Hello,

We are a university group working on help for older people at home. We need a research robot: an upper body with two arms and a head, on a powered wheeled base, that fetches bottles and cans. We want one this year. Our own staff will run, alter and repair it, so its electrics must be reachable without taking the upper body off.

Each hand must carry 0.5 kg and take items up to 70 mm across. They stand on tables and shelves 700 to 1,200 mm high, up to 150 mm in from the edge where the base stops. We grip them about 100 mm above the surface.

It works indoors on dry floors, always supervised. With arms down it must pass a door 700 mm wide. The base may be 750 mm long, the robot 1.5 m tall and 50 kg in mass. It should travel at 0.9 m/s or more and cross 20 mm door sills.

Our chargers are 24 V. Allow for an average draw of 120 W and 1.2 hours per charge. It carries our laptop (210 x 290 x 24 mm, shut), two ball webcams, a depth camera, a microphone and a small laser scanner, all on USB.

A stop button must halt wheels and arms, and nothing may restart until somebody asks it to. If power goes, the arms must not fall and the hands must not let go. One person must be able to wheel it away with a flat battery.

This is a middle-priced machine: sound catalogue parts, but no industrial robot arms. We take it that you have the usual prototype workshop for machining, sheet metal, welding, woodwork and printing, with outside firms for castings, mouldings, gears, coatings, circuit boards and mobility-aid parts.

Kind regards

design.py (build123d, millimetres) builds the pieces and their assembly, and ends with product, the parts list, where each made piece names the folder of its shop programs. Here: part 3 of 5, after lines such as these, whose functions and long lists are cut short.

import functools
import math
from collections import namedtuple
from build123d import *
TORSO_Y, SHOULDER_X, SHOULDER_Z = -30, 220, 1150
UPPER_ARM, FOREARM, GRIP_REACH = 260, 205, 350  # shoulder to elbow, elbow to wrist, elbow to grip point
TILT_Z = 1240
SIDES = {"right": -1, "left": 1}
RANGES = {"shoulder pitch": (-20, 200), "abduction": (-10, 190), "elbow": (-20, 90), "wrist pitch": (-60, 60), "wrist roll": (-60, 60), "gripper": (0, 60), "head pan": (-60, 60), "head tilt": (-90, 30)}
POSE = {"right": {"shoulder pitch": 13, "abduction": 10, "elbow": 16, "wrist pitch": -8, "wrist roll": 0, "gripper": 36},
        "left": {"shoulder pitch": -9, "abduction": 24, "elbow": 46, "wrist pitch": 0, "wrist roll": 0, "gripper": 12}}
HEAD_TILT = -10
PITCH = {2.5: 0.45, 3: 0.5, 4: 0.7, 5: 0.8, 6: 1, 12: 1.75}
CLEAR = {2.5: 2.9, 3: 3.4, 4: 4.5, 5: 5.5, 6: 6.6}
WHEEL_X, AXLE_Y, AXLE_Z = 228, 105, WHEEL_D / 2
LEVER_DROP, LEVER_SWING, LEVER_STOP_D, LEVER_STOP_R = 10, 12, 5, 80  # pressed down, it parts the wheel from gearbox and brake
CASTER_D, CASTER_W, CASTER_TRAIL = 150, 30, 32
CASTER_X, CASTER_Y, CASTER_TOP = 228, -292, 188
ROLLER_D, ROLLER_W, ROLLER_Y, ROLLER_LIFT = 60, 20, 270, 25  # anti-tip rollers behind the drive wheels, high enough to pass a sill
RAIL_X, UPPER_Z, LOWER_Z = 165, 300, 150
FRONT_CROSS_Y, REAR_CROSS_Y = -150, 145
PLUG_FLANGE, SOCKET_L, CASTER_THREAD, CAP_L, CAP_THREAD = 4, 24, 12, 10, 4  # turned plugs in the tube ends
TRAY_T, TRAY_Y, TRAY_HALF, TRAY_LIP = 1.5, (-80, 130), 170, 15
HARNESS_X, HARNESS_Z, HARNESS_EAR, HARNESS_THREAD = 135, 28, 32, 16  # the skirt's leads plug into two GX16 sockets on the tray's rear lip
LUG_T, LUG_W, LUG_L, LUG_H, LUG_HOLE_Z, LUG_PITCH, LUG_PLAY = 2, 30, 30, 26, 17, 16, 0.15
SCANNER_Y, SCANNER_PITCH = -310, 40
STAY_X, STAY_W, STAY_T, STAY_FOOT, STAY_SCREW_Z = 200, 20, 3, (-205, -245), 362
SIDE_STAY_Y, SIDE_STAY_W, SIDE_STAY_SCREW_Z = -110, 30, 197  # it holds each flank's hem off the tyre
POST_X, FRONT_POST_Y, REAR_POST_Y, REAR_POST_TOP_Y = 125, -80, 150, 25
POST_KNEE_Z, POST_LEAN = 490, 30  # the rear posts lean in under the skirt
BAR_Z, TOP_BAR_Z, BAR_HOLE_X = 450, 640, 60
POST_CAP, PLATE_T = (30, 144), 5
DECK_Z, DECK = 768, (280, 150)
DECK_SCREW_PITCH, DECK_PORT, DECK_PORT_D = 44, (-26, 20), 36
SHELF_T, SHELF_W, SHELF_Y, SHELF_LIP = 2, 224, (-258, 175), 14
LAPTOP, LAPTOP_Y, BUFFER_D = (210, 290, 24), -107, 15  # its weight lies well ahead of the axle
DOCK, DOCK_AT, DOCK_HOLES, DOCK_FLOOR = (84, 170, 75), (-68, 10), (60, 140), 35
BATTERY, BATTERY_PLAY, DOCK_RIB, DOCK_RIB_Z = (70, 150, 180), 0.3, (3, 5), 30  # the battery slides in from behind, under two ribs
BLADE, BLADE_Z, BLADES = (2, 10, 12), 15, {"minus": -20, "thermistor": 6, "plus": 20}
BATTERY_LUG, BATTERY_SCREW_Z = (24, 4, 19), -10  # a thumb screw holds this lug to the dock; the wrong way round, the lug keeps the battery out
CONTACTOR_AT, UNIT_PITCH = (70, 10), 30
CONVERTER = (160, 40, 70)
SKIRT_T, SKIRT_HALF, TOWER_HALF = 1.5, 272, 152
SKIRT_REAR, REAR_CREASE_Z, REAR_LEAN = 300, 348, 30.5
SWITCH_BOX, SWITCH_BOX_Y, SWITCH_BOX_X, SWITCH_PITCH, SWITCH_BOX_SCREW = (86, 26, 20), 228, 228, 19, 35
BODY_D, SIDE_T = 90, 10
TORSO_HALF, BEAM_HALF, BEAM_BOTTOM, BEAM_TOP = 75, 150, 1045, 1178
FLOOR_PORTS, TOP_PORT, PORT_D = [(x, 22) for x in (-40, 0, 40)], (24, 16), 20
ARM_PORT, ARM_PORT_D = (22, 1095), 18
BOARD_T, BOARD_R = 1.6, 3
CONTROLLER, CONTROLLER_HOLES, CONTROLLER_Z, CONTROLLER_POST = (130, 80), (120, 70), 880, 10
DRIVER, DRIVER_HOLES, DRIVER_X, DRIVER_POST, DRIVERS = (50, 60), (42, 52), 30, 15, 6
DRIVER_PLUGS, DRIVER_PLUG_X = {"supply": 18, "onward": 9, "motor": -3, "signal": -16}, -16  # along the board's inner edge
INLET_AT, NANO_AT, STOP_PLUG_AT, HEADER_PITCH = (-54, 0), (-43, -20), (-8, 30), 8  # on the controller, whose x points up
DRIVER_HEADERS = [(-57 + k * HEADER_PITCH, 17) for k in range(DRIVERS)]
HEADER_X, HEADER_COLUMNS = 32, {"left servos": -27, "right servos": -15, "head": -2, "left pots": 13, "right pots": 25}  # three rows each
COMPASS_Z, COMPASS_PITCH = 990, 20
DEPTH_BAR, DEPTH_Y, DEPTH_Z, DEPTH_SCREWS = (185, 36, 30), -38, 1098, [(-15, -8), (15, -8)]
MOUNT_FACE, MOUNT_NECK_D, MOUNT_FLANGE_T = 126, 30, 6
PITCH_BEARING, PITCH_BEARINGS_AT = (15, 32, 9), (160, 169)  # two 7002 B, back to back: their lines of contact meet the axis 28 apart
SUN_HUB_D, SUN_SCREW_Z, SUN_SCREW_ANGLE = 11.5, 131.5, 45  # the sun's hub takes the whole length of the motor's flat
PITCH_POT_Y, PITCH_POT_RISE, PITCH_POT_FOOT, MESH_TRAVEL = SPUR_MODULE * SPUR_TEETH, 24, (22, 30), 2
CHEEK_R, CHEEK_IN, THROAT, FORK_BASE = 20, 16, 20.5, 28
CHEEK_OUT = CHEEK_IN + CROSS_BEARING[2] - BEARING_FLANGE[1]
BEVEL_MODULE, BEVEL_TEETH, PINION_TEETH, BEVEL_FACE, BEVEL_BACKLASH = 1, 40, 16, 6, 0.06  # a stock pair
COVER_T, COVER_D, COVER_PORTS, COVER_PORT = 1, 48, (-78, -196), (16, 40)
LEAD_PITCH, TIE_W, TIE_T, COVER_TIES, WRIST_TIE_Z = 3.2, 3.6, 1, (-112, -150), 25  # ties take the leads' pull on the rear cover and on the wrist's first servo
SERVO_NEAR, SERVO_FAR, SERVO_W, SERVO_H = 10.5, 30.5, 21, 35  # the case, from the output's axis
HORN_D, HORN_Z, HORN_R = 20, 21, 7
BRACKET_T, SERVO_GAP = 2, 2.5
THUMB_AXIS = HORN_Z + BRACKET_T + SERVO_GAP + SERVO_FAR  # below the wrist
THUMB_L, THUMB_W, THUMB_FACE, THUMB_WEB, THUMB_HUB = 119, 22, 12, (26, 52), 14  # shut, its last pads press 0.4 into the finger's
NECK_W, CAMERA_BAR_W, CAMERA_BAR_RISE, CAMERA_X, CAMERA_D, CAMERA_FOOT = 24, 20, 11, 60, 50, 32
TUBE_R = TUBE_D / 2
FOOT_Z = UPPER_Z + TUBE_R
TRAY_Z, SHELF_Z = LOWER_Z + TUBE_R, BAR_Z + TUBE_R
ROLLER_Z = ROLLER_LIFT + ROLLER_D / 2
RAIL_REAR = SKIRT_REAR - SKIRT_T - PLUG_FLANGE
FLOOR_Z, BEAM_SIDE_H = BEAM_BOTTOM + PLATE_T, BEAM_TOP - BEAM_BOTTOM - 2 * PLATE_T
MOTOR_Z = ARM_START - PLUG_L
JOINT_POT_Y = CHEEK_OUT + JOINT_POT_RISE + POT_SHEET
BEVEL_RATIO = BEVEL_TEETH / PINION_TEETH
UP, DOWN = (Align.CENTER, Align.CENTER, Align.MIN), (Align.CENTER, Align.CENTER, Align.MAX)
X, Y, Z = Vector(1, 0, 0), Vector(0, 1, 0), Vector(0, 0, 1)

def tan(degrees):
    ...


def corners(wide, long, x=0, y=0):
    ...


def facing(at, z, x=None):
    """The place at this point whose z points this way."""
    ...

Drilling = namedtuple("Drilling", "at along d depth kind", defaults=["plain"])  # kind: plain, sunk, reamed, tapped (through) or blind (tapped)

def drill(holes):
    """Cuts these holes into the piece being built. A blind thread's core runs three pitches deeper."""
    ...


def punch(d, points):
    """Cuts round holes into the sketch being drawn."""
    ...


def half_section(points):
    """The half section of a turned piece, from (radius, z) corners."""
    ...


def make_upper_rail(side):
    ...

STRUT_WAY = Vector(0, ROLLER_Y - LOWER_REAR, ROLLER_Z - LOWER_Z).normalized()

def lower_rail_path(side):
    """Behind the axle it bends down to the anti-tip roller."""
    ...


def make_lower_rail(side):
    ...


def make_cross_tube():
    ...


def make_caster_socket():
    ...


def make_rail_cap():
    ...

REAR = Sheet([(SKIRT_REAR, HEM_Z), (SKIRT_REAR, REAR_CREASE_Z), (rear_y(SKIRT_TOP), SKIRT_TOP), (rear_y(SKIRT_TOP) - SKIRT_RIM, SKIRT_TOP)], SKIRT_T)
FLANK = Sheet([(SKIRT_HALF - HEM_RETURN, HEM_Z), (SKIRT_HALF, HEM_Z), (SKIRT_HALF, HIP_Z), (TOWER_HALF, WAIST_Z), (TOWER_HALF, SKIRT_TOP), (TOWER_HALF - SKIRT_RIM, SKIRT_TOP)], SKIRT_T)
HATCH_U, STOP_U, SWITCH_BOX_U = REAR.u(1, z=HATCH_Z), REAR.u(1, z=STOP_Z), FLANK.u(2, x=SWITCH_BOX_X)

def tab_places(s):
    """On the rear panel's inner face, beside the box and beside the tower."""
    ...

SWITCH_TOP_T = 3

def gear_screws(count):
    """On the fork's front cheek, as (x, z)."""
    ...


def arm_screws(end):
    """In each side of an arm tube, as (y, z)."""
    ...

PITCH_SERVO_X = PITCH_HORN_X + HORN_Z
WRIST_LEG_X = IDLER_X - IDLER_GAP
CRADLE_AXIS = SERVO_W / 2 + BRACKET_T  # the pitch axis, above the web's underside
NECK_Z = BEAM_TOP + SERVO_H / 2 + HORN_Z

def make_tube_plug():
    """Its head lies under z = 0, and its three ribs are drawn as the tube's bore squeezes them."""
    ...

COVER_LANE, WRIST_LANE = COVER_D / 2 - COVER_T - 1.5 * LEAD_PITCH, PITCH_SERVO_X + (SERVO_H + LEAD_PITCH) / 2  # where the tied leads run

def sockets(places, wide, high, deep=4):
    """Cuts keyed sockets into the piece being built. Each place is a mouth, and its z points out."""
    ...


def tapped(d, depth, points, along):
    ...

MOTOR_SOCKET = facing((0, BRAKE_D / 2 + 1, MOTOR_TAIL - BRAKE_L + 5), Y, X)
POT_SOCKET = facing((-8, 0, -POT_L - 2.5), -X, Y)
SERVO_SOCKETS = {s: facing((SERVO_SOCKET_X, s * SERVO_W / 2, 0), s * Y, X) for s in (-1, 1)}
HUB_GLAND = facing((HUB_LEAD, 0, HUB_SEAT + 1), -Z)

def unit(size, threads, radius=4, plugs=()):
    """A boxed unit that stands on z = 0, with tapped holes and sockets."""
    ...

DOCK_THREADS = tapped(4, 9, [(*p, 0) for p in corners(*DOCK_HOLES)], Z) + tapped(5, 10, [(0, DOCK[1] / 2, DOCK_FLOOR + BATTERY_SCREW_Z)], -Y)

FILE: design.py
BATTERY_AT = Pos(0, (DOCK[1] - BATTERY[1]) / 2, DOCK_FLOOR)  # in the dock
BLADE_PLACES = [facing((x, -BATTERY[1] / 2 - BATTERY_PLAY, BLADE_Z), Y, X) for x in BLADES.values()]  # from the battery
UNIT_THREADS = tapped(4, 8, [(s * UNIT_PITCH / 2, 0, 0) for s in (-1, 1)], Z)
CONVERTER_THREADS = tapped(5, 10, [(s * BAR_HOLE_X, 0, 0) for s in (-1, 1)], Z)
SCANNER_THREADS = tapped(3, 6, [(0, s * SCANNER_PITCH / 2, 0) for s in (-1, 1)], Z)
FOOT_THREAD = tapped(4, 9, [(0, 0, 0)], Z)
CONTACTOR, FUSE_HOLDER, USB_HUB, SCANNER, STUD_L = (50, 40, 45), (56, 24, 20), (110, 40, 20), (50, 50, 38), 8
DOCK_STUDS = {name: facing((DOCK[0] / 2 + STUD_L, y, z), X) for name, y, z in (("plus", 55, 58), ("drives", 20, 58), ("minus", -45, 35))}
DOCK_SOCKETS = {**{name: facing((s * DOCK[0] / 2, y, z), s * X, Y) for name, s, y, z in (("right", -1, 10, 20), ("left", 1, -15, 58), ("charge", 1, 33, 14))}, "usb": facing((0, -DOCK[1] / 2, 35), -Y, X)}
COIL_SOCKET, AUXILIARY_SOCKET = (facing((x, -CONTACTOR[1] / 2, 25), -Y, X) for x in (-11, 11))
HUB_PORTS = [facing((14 * k, USB_HUB[1] / 2, USB_HUB[2] / 2), Y, Z) for k in range(-3, 4)]
HUB_SOCKETS = {name: facing((USB_HUB[0] / 2, y, USB_HUB[2] / 2), X, Y) for name, y in (("uplink", -8), ("supply", 8))}
CONVERTER_SOCKETS = {name: facing((s * CONVERTER[0] / 2, 0, 15 + 20 * k), s * X, Y) for s, names in ((-1, ("enable", "plus", "minus")), (1, ("servos", "hub", "laptop"))) for k, name in enumerate(names)}
LAPTOP_SOCKETS = {name: facing((LAPTOP[0] / 2, y, 8), X, Y) for name, y in (("usb", 105), ("supply", 128))}
SCANNER_SOCKET = facing((15, -SCANNER[1] / 2, 14), -Y, X)


def make_battery_dock():
    with BuildPart() as dock:
        add(unit(DOCK, DOCK_THREADS, 8, DOCK_SOCKETS.values()))
        with Locations(*DOCK_STUDS.values()):
            Cylinder(3, STUD_L, align=DOWN)
        with Locations((0, DOCK[1] / 2, DOCK_FLOOR)):
            Box(BATTERY[0] + 2 * BATTERY_PLAY, BATTERY[1] + BATTERY_PLAY, DOCK[2], align=(Align.CENTER, Align.MAX, Align.MIN), mode=Mode.SUBTRACT)
        with Locations(*[(s * (BATTERY[0] / 2 + BATTERY_PLAY), -10, DOCK_FLOOR + DOCK_RIB_Z) for s in (-1, 1)]):
            Box(2 * DOCK_RIB[0], BATTERY[1] - 10, DOCK_RIB[1])
    return dock.part


def make_dock_contact():
    with BuildPart() as blade:
        Box(*BLADE, align=UP)
    return blade.part


def make_battery():
    with BuildPart() as battery:
        add(unit(BATTERY, [], 10))
        fillet(battery.edges().group_by(Axis.Z)[-1], 8)
        with Locations(*BLADE_PLACES):
            Box(BLADE[0], BLADE[1] + 1, BLADE[2] + 1, align=UP, mode=Mode.SUBTRACT)
        with Locations(*[(s * BATTERY[0] / 2, 0, DOCK_RIB_Z) for s in (-1, 1)]):
            Box(2 * DOCK_RIB[0], BATTERY[1], DOCK_RIB[1] + 2 * BATTERY_PLAY, mode=Mode.SUBTRACT)
        with Locations((0, BATTERY[1] / 2, 0)):
            Box(*BATTERY_LUG[:2], 2 * BATTERY_LUG[2], align=(Align.CENTER, Align.MIN, Align.CENTER))
        drill([Drilling((0, BATTERY[1] / 2, BATTERY_SCREW_Z), Y, CLEAR[5], BATTERY_LUG[1])])
        with BuildSketch(Plane.YZ):
            with Locations((0, BATTERY[2])):
                RectangleRounded(120, 70, 18)  # the handle
                RectangleRounded(92, 46, 10, mode=Mode.SUBTRACT)
        extrude(amount=11, both=True)
    return battery.part


def make_terminal_unit(size, *plugs):
    with BuildPart() as box:
        add(unit(size, UNIT_THREADS, plugs=plugs))
        with Locations(*[(s * UNIT_PITCH / 2, 0, size[2]) for s in (-1, 1)]):
            Cylinder(3, STUD_L, align=UP)  # terminal studs
    return box.part


def make_usb_hub():
    return unit(USB_HUB, UNIT_THREADS, 2, [*HUB_PORTS, *HUB_SOCKETS.values()])


def make_converter():
    with BuildPart() as converter:
        add(unit(CONVERTER, CONVERTER_THREADS, 2, CONVERTER_SOCKETS.values()))
        with Locations(*[(12 * k, CONVERTER[1] / 2, CONVERTER[2] / 2) for k in range(-4, 5)]):
            Box(4, 3, 40, mode=Mode.SUBTRACT)  # vents
    return converter.part


LAPTOP_FEET = 3


def make_laptop():
    with BuildPart() as laptop:
        add(unit(LAPTOP, [], 8, LAPTOP_SOCKETS.values()))
        with BuildSketch(Plane.XY.offset(0.65 * LAPTOP[2])):
            Rectangle(LAPTOP[0], LAPTOP[1])
            RectangleRounded(LAPTOP[0] - 4, LAPTOP[1] - 4, 6, mode=Mode.SUBTRACT)
        extrude(amount=1, mode=Mode.SUBTRACT)  # the lid's seam
        with GridLocations(LAPTOP[0] - 30, LAPTOP[1] - 30, 2, 2):
            Cylinder(7, LAPTOP_FEET, align=DOWN)
    return laptop.part


def make_laser_scanner():
    with BuildPart() as scanner:
        add(unit(SCANNER, SCANNER_THREADS, plugs=[SCANNER_SOCKET]))
        revolve(half_section([(0, 38), (22, 38), (22, 46), (20, 46), (19, 64), (20, 64), (20, 68), (18, 70), (0, 70)]), Axis.Z)
    return scanner.part


WEBCAM_SOCKET = facing((0, CAMERA_D / 2, CAMERA_FOOT), Y, X)


def make_webcam():
    """It stands on z = 0 and looks toward -y."""
    r = CAMERA_D / 2
    with BuildPart() as camera:
        with Locations((0, 0, CAMERA_FOOT)):
            Sphere(r, rotation=(90, 0, 0))
        Cylinder(8, CAMERA_FOOT - r + 3, align=UP)
        with Locations(facing((0, -r, CAMERA_FOOT), Y)):
            Cylinder(11, 4, align=UP, mode=Mode.SUBTRACT)
            with Locations((0, 0, 1)):
                Cylinder(7, 4, align=UP)  # the lens
        drill(FOOT_THREAD)
        sockets([WEBCAM_SOCKET], 7, 4)
    return camera.part


DEPTH_FOOT_T, DEPTH_SOCKET = 4, facing((0, DEPTH_Y + DEPTH_BAR[1] / 2, DEPTH_Z - FLOOR_Z), Y, X)
MICROPHONE_SOCKET, COMPASS_SOCKET = facing((14, 0, 5), X, Y), Pos(0, -7, BOARD_T + 6)


def make_depth_camera():
    """Drawn where it stands on the beam's floor."""
    high = DEPTH_Z - FLOOR_Z
    with BuildPart() as camera:
        with Locations((0, DEPTH_Y, high)):
            Box(*DEPTH_BAR)
        fillet(camera.edges().filter_by(Axis.Y), 12)
        with Locations(*[facing((x, DEPTH_Y - DEPTH_BAR[1] / 2, high), Y) for x in (-40, 10, 35)]):
            Cylinder(7, 2, align=UP, mode=Mode.SUBTRACT)  # projector and lenses
        with BuildSketch():
            with Locations((0, -22)):
                RectangleRounded(56, 44, 8)
            punch(CLEAR[4], DEPTH_SCREWS)
        extrude(amount=DEPTH_FOOT_T)
        with Locations((0, DEPTH_Y + 6, 0)):
            Cylinder(9, high, align=UP)
        sockets([DEPTH_SOCKET], 7, 4)
    return camera.part


def make_microphone():
    with BuildPart() as microphone:
        Cylinder(14, 10, align=UP)
        with BuildLine() as neck:
            FilletPolyline((0, 0, 10), (0, 0, 60), (0, -18, 60), radius=14)
        with BuildSketch(Plane.XY.offset(10)):
            Circle(2.5)
        sweep(path=neck.wire())
        with Locations(facing((0, -17, 60), -Y)):
            Cylinder(6, 17, align=UP)
        drill(tapped(4, 8, [(0, 0, 0)], Z))
        sockets([MICROPHONE_SOCKET], 7, 4)
    return microphone.part


def make_compass():
    with BuildPart() as compass:
        with BuildSketch():
            RectangleRounded(COMPASS_PITCH + 8, 22, 2)
            punch(3.2, [(s * COMPASS_PITCH / 2, 0) for s in (-1, 1)])
        extrude(amount=BOARD_T)
        with Locations((0, 4, BOARD_T)):
            Box(5, 5, 1.2, align=UP)
        with Locations(COMPASS_SOCKET):
            Box(10, 5.5, 6, align=DOWN)
        sockets([COMPASS_SOCKET], 8, 3.4)
    return compass.part


TOGGLE_TAGS = {s: facing((4 * s, 0, -SWITCH_TOP_T - 14), -Z, X) for s in (-1, 0, 1)}  # the middle one is common
STOP_TAGS = [facing((*p, -30), -Z, X) for p in corners(8, 6)]
JACK_TAGS = facing((0, 0, -18), -Z, X)
HARNESS_TAGS, HARNESS_PLUG_L = -14, 38


def make_toggle_switch():
    """The panel's face is z = 0."""
    with BuildPart() as switch:
        with Locations((0, 0, -SWITCH_TOP_T)):
            Box(13, 12, 10, align=DOWN)
            Cylinder(3, 8, align=UP)
        with Locations(*TOGGLE_TAGS.values()):
            Box(0.8, 2.4, 4, align=DOWN)  # solder tags
        with Locations((0, 0, 5)):
            Cone(1.4, 2.2, 14, align=UP)
        fillet(switch.edges().sort_by(Axis.Z)[-1], 1.5)
    return switch.part


def make_stop_body():
    with BuildPart() as body:
        revolve(half_section([(0, -24), (7.5, -24), (7.5, -10), (8, -10), (8, 0), (10, 0), (10, 5), (0, 5)]), Axis.Z)
        with Locations(*STOP_TAGS):
            Box(2.8, 0.5, 6, align=DOWN)  # tags of two opening contacts
    return body.part


def make_stop_head():
    with BuildPart() as head:
        revolve(half_section([(0, 5), (6.5, 5), (6.5, 13), (15, 13), (15, 27), (0, 27)]), Axis.Z)
        fillet(head.edges().group_by(Axis.Z)[-1], 7)
    return head.part


def make_charge_socket():
    with BuildPart() as socket:
        revolve(half_section([(0, -18), (4.5, -18), (4.5, -10), (6, -10), (6, 0), (7.5, 0), (7.5, 2), (6, 2), (6, 7), (4.5, 7), (4.5, -1), (0, -1)]), Axis.Z)
        with PolarLocations(2.3, 3):
            Cylinder(0.5, 10)  # plus, minus and the thermistor
    return socket.part


def make_harness_socket():
    """The panel's face is z = 0."""
    r = HARNESS_THREAD / 2
    with BuildPart() as socket:
        revolve(half_section([(0, HARNESS_TAGS), (5.5, HARNESS_TAGS), (5.5, -9), (r, -9), (r, 0), (9.5, 0), (9.5, 2), (r, 2), (r, 8), (6, 8), (6, 1), (0, 1)]), Axis.Z)
    return socket.part


def make_harness_plug():
    """Drawn where it sits on its socket, with its coupling nut."""
    r = HARNESS_THREAD / 2
    with BuildPart() as plug:
        revolve(half_section([(0, 1.5), (5.9, 1.5), (5.9, 8), (r, 8), (r, 3), (9.5, 3), (9.5, 12), (7.5, 12), (7.5, HARNESS_PLUG_L - 10), (5.5, HARNESS_PLUG_L), (0, HARNESS_PLUG_L)]), Axis.Z)
    return plug.part


# ---- Mounts: named places, each on one body, that carry pieces ----
MOUNTS = {}  # name: (body, place)
JOINTS, COPIES = [], {}  # COPIES: piece: [(mount, place), ...]
GEARED = [f"{side} {joint}" for side in SIDES for joint in ("shoulder pitch", "abduction", "elbow")]
SERVOED = [f"{side} {joint}" for side in SIDES for joint in ("wrist pitch", "wrist roll", "gripper")] + ["head pan", "head tilt"]
FUSE_HOLDERS = {"Fuse holder": 40, "Converter fuse holder": 15, "Control fuse holder": 3, "Branch fuse holder": 7.5}  # amperes
TABS, FEET, BARS = [f"tab {k + 1}" for k in range(4)], ["front foot", "rear foot"], ["front bar", "rear bar", "top bar"]


def mount(name, body, place):
    MOUNTS[name] = (body, place)
    return place


def pointing(place, way):
    return [round(v, 6) + 0.0 for v in (place * Pos(way)).position - place.position]


def hinge(name, on, moves, place, axis, limits=None, angle=0):
    """Lists a hinge at this place, and gives the place turned to the pose."""
    JOINTS.append({"name": name, "type": "hinge", "on": on, "moves": moves, "at": list(place.position), "axis": pointing(place, axis)})
    if limits:
        JOINTS[-1]["range"] = [end - angle for end in limits]
    return place * Location((0, 0, 0), axis, angle)


def servo(joint, case, horn, at, pose):
    """case, horn: (body, the joint's place on it); at: the servo's place there."""
    mount(f"{joint} case", case[0], case[1] * at)
    mount(f"{joint} horn", horn[0], horn[1] * at * Rot(0, 0, pose))


def lay_out_base(side, s):
    hub = mount(f"{side} hub", "frame", facing((s * WHEEL_X, AXLE_Y, AXLE_Z), s * X, Z))
    mount(f"{side} wheel", f"{side} wheel", hinge(f"{side} wheel", "frame", f"{side} wheel", hub, s * Z) * Rot(0, 0, 12))
    mount(f"{side} lever", f"{side} lever", hinge(f"{side} freewheel", "frame", f"{side} lever", hub * Rot(0, 0, -s * (90 + LEVER_DROP)), -s * Z, (0, LEVER_SWING)))
    stem = mount(f"{side} stem", "frame", Pos(s * CASTER_X, CASTER_Y, 0))
    mount(f"{side} caster", f"{side} caster", hinge(f"{side} caster swivel", "frame", f"{side} caster", stem, Z))
    mount(f"{side} caster wheel", f"{side} caster wheel", hinge(f"{side} caster wheel", f"{side} caster", f"{side} caster wheel", stem * facing((0, CASTER_TRAIL, CASTER_D / 2), X), Z))
    strut = mount(f"{side} strut", "frame", facing((s * (RAIL_X - TUBE_R), ROLLER_Y, ROLLER_Z), -s * X))
    mount(f"{side} roller", f"{side} roller", hinge(f"{side} anti-tip roller", "frame", f"{side} roller", strut, Z))
    mount(f"{side} harness", "frame", facing((s * HARNESS_X, TRAY_Y[1], TRAY_Z + HARNESS_Z), Y, X))
    mount(f"{side} rail", "frame", Location())
    mount(f"{side} stay", "frame", Pos(s * STAY_X, 0, 0) * Rot(0, 0, -90))
    mount(f"{side} side stay", "frame", Pos(0, SIDE_STAY_Y, 0) * Rot(0, 0, 90 - s * 90))
    mount(f"{side} torso", "frame", facing((s * (TORSO_HALF - SIDE_T), TORSO_Y, DECK_Z), s * X, s * Y))


def bevel_joint(joint, fork, link, bend):
    """fork, link: (body, place); bend: the link's angle about y in the fork."""
    tooth = 360 / PINION_TEETH
    mount(f"{joint} fork", *fork)
    mount(f"{joint} link", *link)
    motor = mount(f"{joint} motor", link[0], link[1] * Pos(0, 0, MOTOR_Z))
    mount(f"{joint} rotor", f"{joint} rotor", hinge(f"{joint} rotor", link[0], f"{joint} rotor", motor, Z) * Rot(0, 0, (BEVEL_RATIO * bend + tooth / 2) % tooth - tooth / 2 - 90))
    pot = facing((0, JOINT_POT_Y, 0), -Y, -Z)
    mount(f"{joint} pot", fork[0], fork[1] * pot)
    mount(f"{joint} wiper", link[0], link[1] * pot)

def lay_out_arm(side, s):
    def turned(joint, on, moves, place, axis):
        return hinge(f"{side} {joint}", on if on == "frame" else f"{side} {on}", f"{side} {moves}", place, axis, RANGES[joint], POSE[side][joint])

    pitch, outward, pose = f"{side} shoulder pitch", facing((0, 0, 0), s * X, Y), POSE[side]
    middle = Pos(0, TORSO_Y, SHOULDER_Z)
    shoulder = turned("shoulder pitch", "frame", "yoke", middle * Pos(s * SHOULDER_X, 0, 0), -X)
    mount(f"{side} yoke", f"{side} yoke", shoulder)
    mount(f"{side} shoulder", "frame", middle * outward)
    mount(f"{side} shaft", f"{side} yoke", shoulder * Pos(-s * SHOULDER_X, 0, 0) * outward)
    motor = middle * outward * Pos(0, 0, MOUNT_FACE)
    mount(f"{pitch} motor", "frame", motor * Rot(0, 0, 90 + s * 90))  # its socket faces down
    mount(f"{pitch} rotor", f"{pitch} rotor", hinge(f"{pitch} rotor", "frame", f"{pitch} rotor", motor, -s * Z) * Rot(0, 0, SUN_SCREW_ANGLE))
    mount(f"{side} pot foot", "frame", middle * facing((s * BEAM_HALF, PITCH_POT_Y, 0), s * X, -Z))
    mount(f"{side} beam side", "frame", middle * facing((s * (BEAM_HALF - SIDE_T / 2) - SIDE_T / 2, 0, 0), X, Y))
    pot = middle * facing((s * (BEAM_HALF + PITCH_POT_RISE), PITCH_POT_Y, 0), s * X, Z)
    mount(f"{pitch} pot", "frame", pot * Rot(0, 0, s * 90))
    mount(f"{pitch} wiper", f"{side} pot gear", hinge(f"{side} pot gear", "frame", f"{side} pot gear", pot, -s * Z, angle=-pose["shoulder pitch"]))

    upper = turned("abduction", "yoke", "upper arm", shoulder, -s * Y)
    bevel_joint(f"{side} abduction", (f"{side} yoke", shoulder * Rot(0, -s * 90, 0)), (f"{side} upper arm", upper), s * (90 - pose["abduction"]))
    elbow = upper * Pos(0, 0, -UPPER_ARM)
    forearm = turned("elbow", "upper arm", "forearm", elbow, s * Y)
    bevel_joint(f"{side} elbow", (f"{side} upper arm", elbow), (f"{side} forearm", forearm), s * pose["elbow"])

    centre = mount(f"{side} wrist bracket", f"{side} forearm", forearm * Pos(0, 0, -FOREARM) * Rot(0, 0, 90 - s * 90))
    wrist = turned("wrist pitch", "forearm", "wrist", centre, X)
    mount(f"{side} wrist", f"{side} wrist", wrist)
    mount(f"{side} cradle", f"{side} wrist", wrist * facing(s * Y * CRADLE_AXIS, -s * Y, X))
    hand = turned("wrist roll", "wrist", "hand", wrist, Z)
    palm = mount(f"{side} hand", f"{side} hand", hand * Pos(0, 0, -THUMB_AXIS))
    thumb = turned("gripper", "hand", "thumb", palm, Y)
    mount(f"{side} thumb", f"{side} thumb", thumb * facing(X * THUMB_FACE, -X, Y))
    servo(f"{side} wrist pitch", (f"{side} forearm", centre), (f"{side} wrist", wrist), facing(X * PITCH_SERVO_X, -X, Z), 0)
    servo(f"{side} wrist roll", (f"{side} wrist", wrist), (f"{side} hand", hand), facing((0, 0, 0), -Z, X), 90)
    servo(f"{side} gripper", (f"{side} hand", palm), (f"{side} thumb", thumb), facing((0, 0, 0), -Y, Z), 0)


def lay_out():
    mount("base", "frame", Location())
    mount("torso", "frame", Pos(0, TORSO_Y, 0))
    for name, turn in (("front", -90), ("rear", 90), ("left flank", 0), ("right flank", 180)):
        mount(name, "frame", Rot(0, 0, turn))
    mount("switch box", "frame", MOUNTS["right flank"][1] * FLANK.place(2, SWITCH_BOX_U, -SWITCH_BOX_Y) * Rot(180, 0, 0))
    mount("hatch", "frame", MOUNTS["rear"][1] * REAR.place(1, HATCH_U) * Rot(180, 0, 0))
    mount("door", "frame", MOUNTS["rear"][1])
    mount("battery", "frame", mount("dock", "frame", Pos(*DOCK_AT, TRAY_Z + TRAY_T)) * BATTERY_AT)
    mount("stop", "frame", MOUNTS["rear"][1] * REAR.place(1, STOP_U) * Rot(180, 0, 0))
    mount("top bar", "frame", Pos(0, REAR_POST_Y - (TOP_BAR_Z - POST_KNEE_Z) * tan(POST_LEAN), TOP_BAR_Z) * Rot(POST_LEAN, 0, 0))
    mount("beam top", "frame", Pos(0, TORSO_Y, BEAM_TOP - PLATE_T))
    mount("scanner arm", "frame", mount("lug", "frame", Pos(0, FRONT_CROSS_Y, TRAY_Z)) * Pos(0, 0, LUG_T))
    for name, place in zip(TABS, tab_places(-1) + tab_places(1)):
        mount(name, "frame", MOUNTS["rear"][1] * place)
    for name, y in (("front", FRONT_POST_Y), ("rear", REAR_POST_Y)):
        mount(f"{name} foot", "frame", Pos(0, y, FOOT_Z))
        mount(f"{name} bar", "frame", Pos(0, y, BAR_Z))
    for side, s in SIDES.items():
        lay_out_base(side, s)
        lay_out_arm(side, s)
    for level in range(DRIVERS):
        mount(f"driver {level + 1}", "frame", Pos(DRIVER_X, TORSO_Y, DECK_Z + DRIVER_POST + level * (DRIVER_POST + BOARD_T)))
    mount("controller", "frame", MOUNTS["right torso"][1] * facing((0, CONTROLLER_Z - DECK_Z, -CONTROLLER_POST), -Z, Y))
    mount("compass", "frame", MOUNTS["left torso"][1] * facing((0, COMPASS_Z - DECK_Z, -CONTROLLER_POST), -Z, -X))
    stand = Pos(0, TORSO_Y, NECK_Z)
    neck = mount("neck", "neck", hinge("head pan", "frame", "neck", stand, Z, RANGES["head pan"]))
    eyes = neck * Pos(0, 0, TILT_Z - NECK_Z)
    head = hinge("head tilt", "neck", "head", eyes, -X, RANGES["head tilt"], HEAD_TILT)
    mount("head", "head", head * Pos(0, 0, SERVO_FAR))
    servo("head pan", ("frame", stand), ("neck", neck), facing(-Z * HORN_Z, Z, Y), 0)
    servo("head tilt", ("head", head), ("neck", eyes), facing((0, 0, 0), X, Z), 0)


def both(*names):
    return [f"{side} {name}" for side in SIDES for name in names]


def each(joints, part):
    return [f"{joint} {part}" for joint in joints]


def at(points, z=0, way=Z):
    """Places at these (x, y), on one level, with their z this way."""
    return [facing((*p, z), way, X) for p in points]


def fit(name, piece, mounts, places=(Location(),)):
    """Copies of a piece, at these places on each of these mounts."""
    found = [(m, MOUNTS[m][1] * place) for m in ([mounts] if isinstance(mounts, str) else mounts) for place in places]
    COPIES.setdefault(name, []).extend(found)
    return [place * piece for _, place in found]


def picked(name, *mounts):
    return {f"{name}-{k + 1}": place for k, (m, place) in enumerate(COPIES[name]) if not mounts or m in mounts}


def one(name, *mounts):
    return next(iter(picked(name, *mounts)))


# ---- Order of assembly ----
def put(name, *mounts, way=Z, travel=40, along=()):
    """Steps for a piece's copies on these mounts; way is in the piece's own coordinates. along: (piece, mount) of the same bought unit."""
    ways = {}
    for copy, place in picked(name, *mounts).items():
        ways.setdefault(tuple(pointing(place, way)), []).append(copy)
    return [{"put": copies + [one(*other) for other in along], "from": list(direction), "travel": travel} for direction, copies in ways.items()]


def built(name, steps, on="base", way=Z, travel=60):
    """A group that is built aside and then put in; way is in the coordinates of the mount."""
    return [{"group": name, "steps": steps}, {"put": [f"@{name}"], "from": pointing(MOUNTS[on][1], way), "travel": travel}]


def put_servo(joint, way, travel=60):
    return put("Servo case", f"{joint} case", way=way, travel=travel, along=[("Servo output", f"{joint} horn")])


def put_motor(joint):
    return put("Gearmotor case", f"{joint} motor", way=-Z, along=[("Gearmotor shaft", f"{joint} rotor")])


def put_pot(joint, bracket, *mounts):
    return [*put(bracket, *mounts), *put("Potentiometer body", f"{joint} pot", way=-Z, travel=20, along=[("Potentiometer shaft", f"{joint} wiper")]), *put("Gear guard", f"{joint} pot"), *put("Potentiometer nut", f"{joint} pot", travel=14)]


def put_bearings(name, outer, inner, way=Z):
    pairs = zip(picked(f"{name} outer ring", outer).items(), picked(f"{name} inner ring", inner))
    return [{"put": [ring, mate], "from": pointing(place, way), "travel": 40} for (ring, place), mate in pairs]


def base_order():
    def rails(side, s):
        rail, outward = f"{side} rail", s * X
        return [*put(f"{side.title()} upper rail"), *put("Caster socket", f"{side} stem", way=-Z), *put("Rail cap", rail, way=-Z), *put(f"{side.title()} lower rail", way=Y - 0.5 * outward),
                *put("Axle plate", f"{side} hub"), *put("Skirt stay", f"{side} stay"), *put("Side stay", f"{side} side stay"), *put("Rail sleeve", rail, f"{side} strut", travel=30)]

    def posts(side):
        return [*put("Post cap", f"{side} rail"), *put("Front post", f"{side} rail", way=-Z), *put("Rear post", f"{side} rail", way=-Z), *put("Rear foot", f"{side} rail", way=-Z)]

    steps = [*rails("right", -1), *put("Cross tube", way=X), *built("left rails", rails("left", 1), way=X), *put("Battery tray", travel=60), *put("Scanner lug"), *put("Tube plug", way=-Z, travel=20), *put("Clinch nut", *both("stay", "side stay"), travel=10)]
    for side in SIDES:
        steps += [*put("Caster stem", f"{side} stem", way=-Z, along=[("Caster fork", f"{side} caster"), ("Caster wheel", f"{side} caster wheel")]),
                  *put("Hub drive case", f"{side} hub", along=[("Hub drive output", f"{side} wheel"), ("Freewheel lever", f"{side} lever")]), *put("Axle nut", f"{side} hub"),
                  *put("Drive wheel", f"{side} wheel", along=[("Tyre", f"{side} wheel")]), *put("Wheel screw, thread lock", f"{side} wheel"),
                  *put("Anti-tip roller bush", f"{side} strut", along=[("Anti-tip roller", f"{side} roller")]), *put("Roller bolt", f"{side} strut", travel=60), *put("Roller nut", f"{side} strut", travel=15)]
    steps += [{"put": ["Battery dock-1", *picked("Dock contact")], "from": list(Z), "travel": 200}, *put("Contactor", travel=200), *(step for holder in FUSE_HOLDERS for step in put(holder, travel=200)), *put("Tray screw"),
              *put("Switch socket"), *put("Rear panel socket"), *put("Harness socket nut", travel=14),
              *built("scanner", [*put("Scanner arm"), *put("Clinch nut", "scanner arm", travel=8), *put("Laser scanner"), *put("Scanner screw")]), *put("Lug screw", travel=20)]
    tower = [*posts("right"), *put("Cross bar", way=X), *built("left posts", posts("left"), way=X), *put("Foot bar", way=-Z), *put("Tower sleeve", travel=30),
             *put("Converter", travel=30), *put("Converter screw"),
             *built("shelf", [*put("Laptop shelf"), *put("USB hub"), *put("Laptop buffer"), *put("Shelf screw")], travel=30), *put("Shelf bolt"), *put("Shelf nut", travel=20), *put("Laptop", travel=25)]
    return [*steps, *built("tower", tower, travel=200), *put("Foot bolt", travel=60), *put("Foot nut", travel=20)]


def torso_order():
    def wall(side, board, on):
        return built(f"{side} torso", [*put("Torso side", f"{side} torso"), *put("Dowel", f"{side} torso", way=-Z), *put("Board post", on), *put(board), *put("Board screw", on)])

    stack = [step for level in range(DRIVERS) for name in ("Driver post", "Driver board") for step in put(name, f"driver {level + 1}")]
    torso = [*put("Deck"), *put("Deck grommet", travel=15), *stack, *put("Board screw", f"driver {DRIVERS}"), *wall("right", "Controller board", "controller"), *wall("left", "Compass", "compass"), *put("Torso foot screw")]
    return [*built("torso", torso), *put("Deck screw")]


def skirt_order():
    """It is wired on the bench, goes on last and comes off first, with the upper body in place. Its plugs and the battery go in by the door."""
    def plug_in(plug, s):
        return [{"put": [one(plug)], "path": [[0, 20, 0], [-s * HARNESS_X / 2, 20, 0], [-s * HARNESS_X / 2, SKIRT_REAR - TRAY_Y[1] + 20, 0]]}]

    front = [*put("Skirt front"), *put("Skirt left flank", way=Y), *put("Skirt right flank", way=-Y), *put("Clinch nut", "switch box", travel=15),
             *built("switches", [*put("Switch box"), *put("Toggle switch", way=-Z), *put("Start switch", way=-Z), *put("Toggle nut")], "switch box"), *put("Switch box screw")]
    rear = [*put("Skirt rear"), *put("Skirt tab", travel=15), *put("Clinch nut", "hatch", "door", *TABS, travel=15),
            *put("Stop button body", along=[("Stop button head",)]), *put("Stop button nut"), *put("Charge socket"), *put("Charge socket nut")]
    return [*built("skirt", front, way=-Y, travel=700), *built("rear panel", rear, way=Y, travel=320), *put("Skirt screw"), *put("Tab screw", travel=15), *put("Hatch"),
            *(step for plug, s in (("Switch plug", -1), ("Rear panel plug", 1)) for step in plug_in(plug, s)), *put("Battery", way=Y, travel=380), *put("Battery screw"), *put("Battery door", way=X), *put("Hatch screw")]


def shoulder_order(side):
    fixed, shaft, pitch = f"{side} shoulder", f"{side} shaft", f"{side} shoulder pitch"
    inner, outer = put_bearings("Pitch bearing", fixed, shaft, -Z)
    housing = [*put("Pitch housing", fixed), outer, inner, *put("Housing circlip", fixed, way=-Z),
               *built(f"{side} pitch shaft", [*put("Pitch shaft", shaft), *put("Stop pin", shaft)], shaft, travel=50), *put("Pitch nut, thread lock", shaft), *put("Planet carrier", shaft, way=-Z)]
    motor = [*put("Motor mount", fixed), *put_motor(pitch), *put("Motor screw, thread lock", f"{pitch} motor"), *put("Planetary sun", f"{pitch} rotor"), *put("Sun set screw, thread lock", f"{pitch} rotor")]
    return [*put("Beam side", f"{side} beam side"), *put("Side grommet", f"{side} beam side", travel=20), *built(f"{pitch} motor", motor, fixed, -Z), *put("Planetary ring", fixed),
            *built(f"{side} housing", housing, fixed), *put("Housing screw", fixed),
            *built(f"{pitch} pot", put_pot(pitch, "Pitch pot bracket", f"{side} pot foot"), fixed), *put("Pot bracket screw", f"{side} pot foot"),
            *put("Pot gear", f"{pitch} wiper"), *put("Pot set screw, thread lock", f"{pitch} wiper"), *put("Shoulder gear", shaft), *put("Shoulder yoke", f"{side} abduction fork", way=-Z), *put("Yoke screw, thread lock", shaft, travel=60)]


def joint_order(joint, limb):
    """Builds a link round its motor, and pins it into its fork. The bevel teeth get a film of lithium grease with MoS2."""
    fork, link, rotor = f"{joint} fork", f"{joint} link", f"{joint} rotor"
    drive = [*put("Motor head", link), *built(f"{joint} pinion", [*put("Bevel pinion", rotor), *put("Pinion bush", rotor)], rotor, X, 40), *put_motor(joint),
             *put("Motor screw, thread lock", f"{joint} motor"), *put("Pinion set screw, thread lock", rotor), *put("Pinion pin", link, travel=30)]
    return [*put("Bevel gear", fork, way=X), *put("Gear dowel", fork), *put("Gear screw, thread lock", fork), *put_bearings("Cross bearing", fork, link), *put("Gear spacer", link, travel=14),
            *built(link, drive + limb, link, -Z), *put("Cross shaft", link, travel=60), *put("Cross circlip", link, way=-Z), *put("Head set screw, thread lock", link),
            *built(f"{joint} pot", put_pot(joint, "Joint pot bracket", fork), fork, Y), *put("Pot bracket screw", fork), *put("Pot set screw, thread lock", f"{joint} wiper", travel=12)]


def arm_order(side):
    upper, fore, centre = f"{side} abduction link", f"{side} elbow link", f"{side} wrist bracket"
    pitch, roll, grip = (f"{side} {joint}" for joint in ("wrist pitch", "wrist roll", "gripper"))
    upper_arm = [*put("Upper arm tube", upper, way=-Z, travel=130), *put("Elbow fork", f"{side} elbow fork", way=-Z), *put("Front arm cover", upper, way=-Z), *put("Rear arm cover", upper, way=-Z), *put("Cover grommet", upper, way=-Z, travel=10), *put("Arm screw, thread lock", upper)]
    forearm = [*put("Forearm tube", fore, way=-Z, travel=130), *put("Arm grommet", fore, travel=10), *put("Wrist plug", fore, way=-Z), *put("Arm screw, thread lock", fore), *put("Wrist bracket", centre, way=-Z), *put("Wrist screw", centre), *put("Clinch nut", centre, travel=10)]
    hand = [*put_servo(pitch, Z), *put("Wrist cradle", f"{side} cradle", way=-X), *put("Horn screw, thread lock", f"{pitch} horn", travel=12),
            *put_servo(roll, Y * SIDES[side]), *put("Servo screw", f"{side} cradle"), *put("Palm bracket", f"{side} hand"), *put("Horn screw, thread lock", f"{roll} horn"),
            *put_servo(grip, -X), *put("Servo screw", f"{grip} case"),
            *built(f"{side} thumb", [*put("Thumb", f"{side} thumb"), *put("Grip pad", f"{side} thumb", way=-Z)], f"{side} thumb", Y, 25), *put("Horn screw, thread lock", f"{grip} horn"),
            *put("Drag spacer", f"{grip} case", way=-Y, travel=25), *(step for name in ("Drag washer", "Drag spring", "Drag screw, thread lock") for step in put(name, f"{grip} case", travel=25)),
            *built(f"{side} finger", [*put("Finger", f"{side} hand"), *put("Grip pad", f"{side} hand", way=-Z)], f"{side} hand", X), *put("Finger screw", f"{grip} case")]
    return [*joint_order(f"{side} abduction", upper_arm), *joint_order(f"{side} elbow", forearm), *built(f"{side} hand", hand, centre, Y), *put("Servo screw", f"{pitch} case"),
            *put(f"{side.title()} idler body", along=[(f"{side.title()} idler shaft",)]), *put("Idler screw", centre)]


def assembly_order():
    beam = [*put("Beam floor"), *put("Beam grommet", "torso", travel=15), *put("Microphone"), *put("Microphone screw")]
    head = [*put("Beam top"), *put("Beam grommet", "beam top", travel=15), *put_servo("head pan", Z), *put("Pan servo screw"), *put("Neck bracket"), *put("Horn screw, thread lock", "head pan horn"), *put_servo("head tilt", X), *put("Horn screw, thread lock", "head tilt horn"),
            *built("cameras", [*put("Camera bar"), *put("Webcam"), *put("Webcam screw")], "head"), *put("Servo screw", "head tilt case")]
    return [*base_order(), *torso_order(), *built("beam floor", beam), *put("Torso top screw"), *put("Depth camera"), *put("Depth camera screw"),
            *(step for side in SIDES for step in built(f"{side} shoulder", shoulder_order(side))), *built("head", head), *put("Beam screw"),
            *(step for side in SIDES for step in arm_order(side)), *({"put": [tie], "in_place": "tied"} for name in ("Cable tie", "Cover tie", "Wrist tie") for tie in picked(name)), *put("Torso panel", travel=8), *put("Panel screw"), *skirt_order()]


# ---- Cables: each runs through a list of (body, point) corners; a twin or multi-core lead is one cable, and their ways are ----
ARM_LEAD_D, USB_D, WIRE_D, POWER_D, WHEEL_LEAD_D = 2.8, 3.2, 1.6, 4.2, 7
RED_WIRE, BLACK_WIRE, GREY_LEAD = "red plastic", "black plastic", "light grey plastic"
SUPPLY_PAIR, POWER_PITCH = {RED_WIRE: -0.5, BLACK_WIRE: 0.5}, 5  # plus and minus run side by side, so many pitches behind their middle
INLET_PITCH, CHAIN_PITCH = 7.2, 3.96  # between the poles of the controller's XT60 and of the drivers' JST VH


def via(mount, *points):
    body, place = MOUNTS[mount]
    return [(body, (place * Pos(p)).position) for p in points]


def terminal(piece, mount, place, out=0, deep=0, copy=0):
    """A lead's end at this place of a piece, and the corner so far out from it."""
    seat = list(picked(piece, mount).values())[copy] * place
    return [(MOUNTS[mount][0], (seat * Pos(0, 0, z)).position) for z in dict.fromkeys((-deep, 0, out))]


def socket(piece, mount, place, out=0):
    return terminal(piece, mount, place, out, 3.5)


def lead(d, finish, start, way, end):
    """A cable between two terminals, with its corners rounded."""
    bodies, points = zip(*start, *way, *end[::-1])
    legs = [b - a for a, b in zip(points, points[1:])]
    turns = [0, *(tan(a.get_angle(b) / 2) for a, b in zip(legs, legs[1:])), 0]
    through = [(bodies[0], points[0], legs[0])]
    for k in range(1, len(legs)):
        if turns[k] > 0.002:
            cut = min(10 * d, *(legs[k - n].length * turns[k] / (turns[k] + turns[k + 1 - 2 * n]) for n in (0, 1)))
            through += [(bodies[k], points[k] + leg.normalized() * s * cut, leg) for s, leg in ((-1, legs[k - 1]), (1, legs[k]))]
    through.append((bodies[-1], points[-1], legs[-1]))
    kept = [here for here, ahead in zip(through, through[1:]) if (ahead[1] - here[1]).length > 1] + through[-1:]
    return {"d": d, "finish": finish, "through": [[body, [round(v, 2) for v in point], [round(v, 4) for v in leg.normalized()]] for body, point, leg in kept]}


def stud(piece, size, s, out=0, copy=0):
    return terminal(piece, "base", Pos(s * UNIT_PITCH / 2, 0, size[2] + STUD_L), out, copy=copy)


def header(column, row):
    """A plug in the controller's upper rows, and its lead's lane up past the others."""
    x, y, lane = HEADER_X + row * HEADER_PITCH, HEADER_COLUMNS[column], 30 - 4 * row
    return via("controller", (x, y, BOARD_T), (x, y, lane), (CONTROLLER[0] / 2 + 10, y, lane))


def driver_plug(level, name, out, aside=0):
    return via(f"driver {level + 1}", *[(x, DRIVER_PLUGS[name] + aside, BOARD_T + 3) for x in (DRIVER_PLUG_X, -DRIVER[0] / 2, -DRIVER[0] / 2 - out)])


def to_deck(x, y):
    """From inside the skirt's tower up through the deck's port, at this offset in it."""
    return via("torso", *[(DECK_PORT[0] + x, DECK_PORT[1] + y, z) for z in (DECK_Z - 70 - 2 * x, DECK_Z + 4)])


HARNESS_POLES = {"Switch": 5, "Rear panel": 7}


def dock(name, out):
    return terminal("Battery dock", "dock", DOCK_STUDS[name], out) if name in DOCK_STUDS else socket("Battery dock", "dock", DOCK_SOCKETS[name], out)


def converter(name, out=22):
    return socket("Converter", "top bar", CONVERTER_SOCKETS[name], out)


base = functools.partial(via, "base")
fuse, converter_fuse, control_fuse, arm_fuse = (functools.partial(stud, name, FUSE_HOLDER) for name in FUSE_HOLDERS)
LEFT_LANE, RIGHT_LANE, UNDER_SHELF = SHELF_W / 2 + 12, SKIRT_T + 7 - TOWER_HALF, SHELF_Z - 12  # leads pass beside the shelf, and cross above the battery


def base_cables():
    def hub(name, out):
        return socket("USB hub", "base", HUB_SOCKETS[name], out)

    def over_battery(x, y):
        return base((x, y, UNDER_SHELF), (RIGHT_LANE, y, UNDER_SHELF), (RIGHT_LANE, y, 520))

    contactor, rise = functools.partial(stud, "Contactor", CONTACTOR), LEFT_LANE
    return [
        lead(POWER_D, RED_WIRE, dock("plus", 15), [], fuse(-1, 30)),
        lead(POWER_D, RED_WIRE, fuse(1, 65), base((55, 10, 255)), contactor(-1)),
        lead(POWER_D, RED_WIRE, contactor(1, 60), base((10, 30, 275)), dock("drives", 28)),
        lead(POWER_D, RED_WIRE, contactor(1, 22), [], arm_fuse(-1, 47)),
        lead(3, RED_WIRE, arm_fuse(1, 40), base((rise, -8, 240), (rise, -8, 560)) + to_deck(10, -5)[:1] + via("torso", (DECK_PORT[0] + 10, DRIVER_PLUGS["supply"] - 2, DECK_Z + DRIVER_POST + BOARD_T + 3)), driver_plug(0, "supply", 4, -2)),
        lead(3, BLACK_WIRE, dock("minus", 30), base((rise, -12, 200), (rise, -12, 560)) + to_deck(10, -1)[:1] + via("torso", (DECK_PORT[0] + 10, DRIVER_PLUGS["supply"] + 2, DECK_Z + DRIVER_POST + BOARD_T + 3)), driver_plug(0, "supply", 4, 2)),
        lead(POWER_D, RED_WIRE, fuse(1, 24), [], converter_fuse(-1, 24)),
        lead(POWER_D, RED_WIRE, fuse(1, 24), [], control_fuse(-1, 24)),
        lead(3, RED_WIRE, converter_fuse(1, 110), over_battery(0, 62) + base((-102, 56, 575)), converter("plus")),
        lead(3, BLACK_WIRE, dock("minus", 12), base((-6, -35, 300), (-6, 68, 320)) + over_battery(-6, 68) + base((-102, 66, 560)), converter("minus")),
        lead(WHEEL_LEAD_D, BLACK_WIRE, terminal("Hub drive case", "right hub", HUB_GLAND, 38), [], dock("right", 34)),
        lead(WHEEL_LEAD_D, BLACK_WIRE, terminal("Hub drive case", "left hub", HUB_GLAND, 45), base((105, 30, 295), (30, -15, 295)), dock("left", 56)),
        lead(3.5, BLACK_WIRE, converter("laptop", 20), base((100, 60, 560), (rise + 6, 21, 520)), socket("Laptop", "base", LAPTOP_SOCKETS["supply"], 25)),
        lead(3.5, BLACK_WIRE, converter("hub", 20), base((100, 30, 560), (rise + 4, 12, 520)), hub("supply", 43)),
        *(lead(POWER_D, finish, socket("Converter", "top bar", CONVERTER_SOCKETS["servos"] * Pos(-k * POWER_PITCH, 0, 0), 20 + k * POWER_PITCH),
               base((100 + k * POWER_PITCH, 20 + k * POWER_PITCH, 640 + k * POWER_PITCH)) + to_deck(-2, -9 + k * POWER_PITCH),
               via("controller", *[(x, INLET_AT[1] - k * INLET_PITCH, BOARD_T + 4) for x in (INLET_AT[0], -CONTROLLER[0] / 2, -CONTROLLER[0] / 2 - 22)])) for finish, k in SUPPLY_PAIR.items()),
        lead(USB_D, GREY_LEAD, socket("Laptop", "base", LAPTOP_SOCKETS["usb"], 25), [], hub("uplink", 45)),
        lead(USB_D, GREY_LEAD, socket("USB hub", "base", HUB_PORTS[0], 45), base((-12, -45, 280), (-30, -120, 240)), dock("usb", 45)),
        lead(USB_D, BLACK_WIRE, socket("USB hub", "base", HUB_PORTS[1], 45), base((2, -45, 215), (22, -180, 215), (22, -235, 160)), socket("Laser scanner", "base", SCANNER_SOCKET, 25)),
    ]


def control_cables():
    """The toggles and the rear panel are wired to a plug each, whose lead hangs free behind the battery door."""
    def toggle(k, tag, out):
        """The main toggle, the drive toggle or the start switch."""
        return terminal("Toggle switch" if k < 2 else "Start switch", "switch box", TOGGLE_TAGS[tag], out, copy=k % 2)

    def coil(x, out):
        return socket("Contactor", "base", COIL_SOCKET * Pos(x, 0, 0), out)

    def auxiliary(x, y, out):
        """The lower contact holds the coil in; the upper one reports to the controller."""
        return socket("Contactor", "base", AUXILIARY_SOCKET * Pos(x, y, 0), out)

    def pole(side, x, out, y=0):
        return terminal("Switch socket" if side == "right" else "Rear panel socket", f"{side} harness", facing((x, y, HARNESS_TAGS), -Z, X), out)

    def plugged(side, x, y=0):
        """Down behind the frame, and forward into the plug."""
        behind = 100 + y
        return via(f"{side} harness", (x, -150, behind)), terminal("Switch plug" if side == "right" else "Rear panel plug", f"{side} harness", Pos(x, y, HARNESS_PLUG_L), behind - HARNESS_PLUG_L)

    def behind_dock(k, *xs):
        """On the tray, under the battery's way out."""
        return base(*[(x, TRAY_Y[1] - 6 - k * lane, TRAY_Z + TRAY_T + 2) for x in xs])

    def to_contactor(up):
        return [(body, point + Z * up) for body, point in behind_dock(0, -121, 110) + base((110, 88, 166), (134, 88, 166), (134, -40, 170))]

    def down_panel(y, start):
        return via("stop", start, (-70, y, -18), (-340, y, -18))

    def from_panel(d, finish, start, way, x, y):
        behind, end = plugged("left", x, y)
        return lead(d, finish, start, way + behind, end)

    lane = WIRE_D + 0.2
    supply, switched, permit, drive, start = (k * lane for k in range(-2, 3))  # the switch plug's poles
    return [
        *(lead(WIRE_D, RED_WIRE, toggle(k, tag, 34 + 2 * n), *plugged("right", x)) for n, (k, tag, x) in enumerate(((0, 0, supply), (0, 1, switched), (1, 0, permit), (1, -1, drive), (2, 1, start)))),
        lead(WIRE_D, RED_WIRE, toggle(1, -1, 14), [], toggle(2, 0, 14)),
        *(from_panel(WIRE_D, RED_WIRE if k % 2 == 0 else GREY_LEAD, terminal("Stop button body", "stop", STOP_TAGS[k], 8 + 2 * (k % 2)),
                     down_panel(HARNESS_X + (k - 1.5) * lane, (STOP_TAGS[k].position.X, 100, -38 - 2 * (k % 2))), (k - 1.5) * lane, 2) for k in range(4)),
        from_panel(4, BLACK_WIRE, terminal("Charge socket", "stop", JACK_TAGS, 14), down_panel(HARNESS_X - 7, (-25, 95, -30)), 0, -2),
        lead(WIRE_D, RED_WIRE, control_fuse(1, 14), base((42.5, 85, 204), (42.5, 85, 166)) + behind_dock(3, 42.5, -112), pole("right", supply, 14)),
        lead(WIRE_D, RED_WIRE, pole("right", switched, 22, -3), base((-128, 74, 240), (-128, 74, 420), (RIGHT_LANE, 74, UNDER_SHELF), (RIGHT_LANE, 74, 530), (RIGHT_LANE, 46, 560), (-102, 46, 590)), converter("enable")),
        lead(WIRE_D, RED_WIRE, pole("right", switched, 12), behind_dock(2, -115, 115), pole("left", -lane, 12)),
        lead(WIRE_D, RED_WIRE, pole("left", -2 * lane, 10), behind_dock(1, 118, -118), pole("right", permit, 10)),
        lead(WIRE_D, RED_WIRE, pole("right", drive, 8), to_contactor(0), auxiliary(2, -2, 30)),
        lead(WIRE_D, RED_WIRE, pole("right", start, 6), to_contactor(lane), coil(0, 34)),
        lead(WIRE_D, RED_WIRE, auxiliary(-2, -2, 14), [], coil(2, 14)),
        lead(WIRE_D, BLACK_WIRE, coil(-2, 25), [], dock("minus", 0)),
        lead(ARM_LEAD_D, GREY_LEAD, pole("left", lane, 25, -3), base((LEFT_LANE + 14, 60, 195), (LEFT_LANE + 14, -36, 190)), auxiliary(2, 2, 26)),
        lead(ARM_LEAD_D, GREY_LEAD, auxiliary(-2, 2, 40), base((LEFT_LANE + 12, -30, 260), (LEFT_LANE + 12, 2, 330), (LEFT_LANE + 12, 2, 500), (LEFT_LANE, 2, 560)) + to_deck(-8, -3),
             via("controller", (*STOP_PLUG_AT, BOARD_T), (*STOP_PLUG_AT, 22))),
        lead(4, BLACK_WIRE, pole("left", 2 * lane, 30, 2), base((140, 43, 176)), dock("charge", 45)),
    ]


def torso_cables():
    def usb(port, x, y):
        """From the hub round the shelf's edge and through the deck."""
        lane, rise = 20 + 4 * (len(HUB_PORTS) - 1 - port), LEFT_LANE + 8
        return socket("USB hub", "base", HUB_PORTS[port], lane) + via("base", (rise, -lane, SHELF_Z - USB_HUB[2] / 2), (rise, -lane, 560)) + to_deck(x, y)

    def floor(x, y):
        return via("torso", *[(x, FLOOR_PORTS[1][1] + y, z) for z in (BEAM_BOTTOM - 40, FLOOR_Z + 10)])

    def top(x, y, end):
        return via("torso", *[(TOP_PORT[0] + x, TOP_PORT[1] + y, z) for z in (SHOULDER_Z - 10, end)])

    usb_end = (NANO_AT[0] - 22, NANO_AT[1], BOARD_T + 6)
    return [
        lead(USB_D, GREY_LEAD, usb(6, -12, 0), [], via("controller", usb_end, (usb_end[0] - 16, *usb_end[1:]))),
        lead(USB_D, BLACK_WIRE, usb(2, -4, 6), floor(-4, -2)[:1] + via("torso", (-4, 20, 1085), (-40, 5, 1085)), socket("Microphone", "torso", MICROPHONE_SOCKET, 30)),
        lead(USB_D, BLACK_WIRE, usb(3, 0, 6), floor(0, -2), socket("Depth camera", "torso", DEPTH_SOCKET, 40)),
        *(lead(USB_D, BLACK_WIRE, usb(port, 2 * s - 2, 10), floor(2 * s - 2, 2) + top(2 * s - 2, 4, NECK_Z + 10) + via("neck", (14 * s, 48, 20)) + via("head", (40 * s, 58, 0)), terminal("Webcam", "head", WEBCAM_SOCKET, 30, 3.5, s > 0))
          for port, s in ((4, -1), (5, 1))),
        lead(ARM_LEAD_D, BLACK_WIRE, header("head", 0), floor(4, -2) + top(-2, -5, BEAM_TOP + SERVO_H / 2), socket("Servo case", "head pan case", SERVO_SOCKETS[-1])),
        lead(ARM_LEAD_D, BLACK_WIRE, header("head", 1), floor(4, 2) + top(4, 2, NECK_Z) + via("neck", (10, 45, 8)), socket("Servo case", "head tilt case", SERVO_SOCKETS[-1], 32)),
        lead(ARM_LEAD_D, GREY_LEAD, header("head", 2), [], socket("Compass", "compass", COMPASS_SOCKET, 40)),
        *(lead(3, finish, driver_plug(level, "onward", 13, k * CHAIN_PITCH), [], driver_plug(level + 1, "supply", 13, k * CHAIN_PITCH)) for level in range(DRIVERS - 1) for finish, k in SUPPLY_PAIR.items()),
        *(lead(2.4, GREY_LEAD, via("controller", (*place, BOARD_T), (*place, 19)), [], driver_plug(level, "signal", 12)) for level, place in enumerate(DRIVER_HEADERS)),
    ]


def arm_cables(side, s):
    """Nine leads in three rows: i counts outboard and j rearward."""
    def along(mount, *points):
        return via(mount if mount == "torso" else f"{side} {mount}", *[(s * x, y, z) for x, y, z in points])

    def trunk(i, j, steps):
        """So many stretches of: the torso, the beam, the shoulder's loop, the upper arm, and the elbow's loop."""
        i, j = i * LEAD_PITCH, j * LEAD_PITCH
        (x, y), tied = FLOOR_PORTS[-1], COVER_LANE + j
        gap = tied - 0.8  # under a grommet's lip
        stretches = [along("torso", (x + i, y + j, BEAM_BOTTOM - 40), (x + i, y + j, ARM_PORT[1] - i)),
                     along("torso", (BEAM_HALF + 4, y + j, ARM_PORT[1] - i), (BEAM_HALF + 24 - j, y + j, ARM_PORT[1] - i), (BEAM_HALF + 24 - j, 88 + i, ARM_PORT[1] - 8 - i)),
                     along("yoke", (-36 - j, 86 + i, 14 + j), (i, 72 + j, 10 + j)) + along("abduction link", (i, 60 + j, -36), (i, gap, COVER_PORTS[0] - 4), (i, gap, COVER_PORTS[0] - 16)),
                     along("abduction link", (i, gap, COVER_PORTS[0] - 22), (i, tied, COVER_TIES[0] + TIE_W), (i, tied, COVER_TIES[1] - TIE_W), (i, gap, COVER_PORTS[1] + 22), (i, gap, COVER_PORTS[1] + 16), (i, gap, COVER_PORTS[1] + 4)),
                     along("abduction link", (i, 66 + j, 14 - UPPER_ARM)) + along("elbow link", (i, 66 + j, -25))]
        return [corner for stretch in stretches[:steps] for corner in stretch]

    def motor(joint, way, out):
        level = GEARED.index(f"{side} {joint}")
        start = driver_plug(level, "motor", 12 + LEAD_PITCH * (DRIVERS - 1 - level))
        return lead(ARM_LEAD_D, RED_WIRE if joint == "shoulder pitch" else GREY_LEAD, start + [("frame", start[-1][1] + Z * (DRIVERS + 1.5 - level) * (DRIVER_POST + BOARD_T))], way,
                    socket("Gearmotor case", f"{side} {joint} motor", MOTOR_SOCKET, out))

    def pot(row, joint, way, out):
        return lead(ARM_LEAD_D, GREY_LEAD, header(f"{side} pots", row), way, socket("Potentiometer body", f"{side} {joint} pot", POT_SOCKET, out))

    def servo_lead(row, joint, way, face, out):
        tied = along("elbow link", *[(WRIST_LANE, (1 - row) * LEAD_PITCH, WRIST_TIE_Z + z - FOREARM) for z in (45, -1, -9)])
        return lead(ARM_LEAD_D, GREY_LEAD, header(f"{side} servos", row), trunk(1 - row, 1, 5) + along("elbow link", (60, 44 + (1 - row) * LEAD_PITCH, -85)) + tied + way, socket("Servo case", f"{side} {joint} case", SERVO_SOCKETS[face], out))

    mouth_y = MOTOR_SOCKET.position.Y
    return [
        motor("shoulder pitch", trunk(-1, -1, 1), 25),
        motor("abduction", trunk(0, 0, 3) + along("abduction link", (0, COVER_LANE, COVER_TIES[0] + TIE_W)), COVER_LANE - mouth_y),
        motor("elbow", trunk(1, 0, 5), 42 - mouth_y),
        pot(0, "shoulder pitch", trunk(1, -1, 1) + along("torso", (110, 30, SHOULDER_Z - 35), (128, 66, SHOULDER_Z)), 18),
        pot(1, "abduction", trunk(0, -1, 2) + along("yoke", (-22, 80, 0)), 12),
        pot(2, "elbow", trunk(-1, 0, 4), 22),
        servo_lead(0, "wrist pitch", along("elbow link", (80, 42, 8 - FOREARM)), s, 32),
        servo_lead(1, "wrist roll", along("elbow link", (80, 45, -2 - FOREARM)) + via(f"{side} wrist", (42, s * 62, -22)), -s, 36),
        servo_lead(2, "gripper", along("elbow link", (82, 42, -12 - FOREARM)) + via(f"{side} hand", (62, s * 52, 20)), -1, 48),
    ]


def cables():
    return [*base_cables(), *control_cables(), *torso_cables(), *(cable for side, s in SIDES.items() for cable in arm_cables(side, s))]


# ---- Entries of the parts list ----
def threads(holes, male=False):
    """Planned or bought threads, from the holes that carry them."""
    return [{"male": male, "d": h.d, "pitch": PITCH[h.d], "from": list(h.at), "to": list(Vector(h.at) + h.along * h.depth)} for h in holes]


def thread(d, pitch, start, end, male=False):
    return {"male": male, "d": d, "pitch": pitch, "from": [0, 0, start], "to": [0, 0, end]}


def made(material, finish, *names):
    return {name: {"folder": name.lower().replace(" ", "_"), "material": material, "finish": finish} for name in names}


def standard(size, *names, finish="blackened steel"):
    return {name: {"bought": size, "finish": finish} for name in names}


def bought(what, material, finish, grams, threaded=(), **more):
    return {"bought": what, "material": material, "finish": finish, "grams": grams, **({"threads": list(threaded)} if threaded else {}), **more}


def joined(kind, first, second):
    """Joins the copies of two pieces in pairs, or each copy of the first to the only one of the second."""
    a, b = list(picked(first)), list(picked(second))
    return [[copy, b[k * len(b) // len(a)], kind] for k, copy in enumerate(a)]


if __name__ == "__main__":
    lay_out()
    BEVELS = both("abduction", "elbow")
    FORKS, LINKS, STACK = each(BEVELS, "fork"), each(BEVELS, "link"), [f"driver {level + 1}" for level in range(DRIVERS)]
    SHOULDERS, SHAFTS, PITCHES = both("shoulder"), both("shaft"), both("shoulder pitch")
    PIN_UP = {f"{side} shaft": Rot(0, 0, 90 - s * 90) for side, s in SIDES.items()}  # the stop pin points up while the arm hangs
    OUT_OF_CHEEKS = [facing(s * Y * CHEEK_IN, s * Y) for s in (-1, 1)]
    TOP_BEARINGS = [Pos(0, 0, z) for z in PITCH_BEARINGS_AT]
    IDLER_SEAT = facing(X * (WRIST_LEG_X - BRACKET_T), -X, Z)
    FROM_OUTSIDE = Rot(180, 0, 0)  # on a skirt panel, whose underside is its outside
    side_screws = lambda end, out: [facing((s * out, y, z), s * X) for s in (-1, 1) for y, z in arm_screws(end)]
    cheek_screws = lambda count: [facing((x, -CHEEK_OUT, z), -Y) for x, z in gear_screws(count)]
    beside = lambda name, piece, place: [copy for side, s in SIDES.items() for copy in fit(name, piece, f"{side} rail", [place(s)])]

    assembly = Compound(children=[
        *fit("Right upper rail", make_upper_rail(-1), "base"),  # Right upper rail
        *fit("Left upper rail", make_upper_rail(1), "base"),  # Left upper rail
        *fit("Right lower rail", make_lower_rail(-1), "base"),  # Right lower rail
        *fit("Left lower rail", make_lower_rail(1), "base"),  # Left lower rail
        *fit("Cross tube", make_cross_tube(), "base", [Pos(0, y, LOWER_Z) * Rot(90, 0, 0) for y in (FRONT_CROSS_Y, REAR_CROSS_Y)]),  # Cross tube
        *fit("Caster socket", make_caster_socket(), both("stem"), [Pos(0, 0, CASTER_TOP)]),  # Caster socket

        *beside("Rail cap", make_rail_cap(), lambda s: facing((s * RAIL_X, RAIL_REAR + PLUG_FLANGE, UPPER_Z), -Y)),  # Rail cap
        *beside("Tube plug", make_tube_plug(), lambda s: facing(lower_rail_path(s)[0], -STRUT_WAY)),  # Tube plug
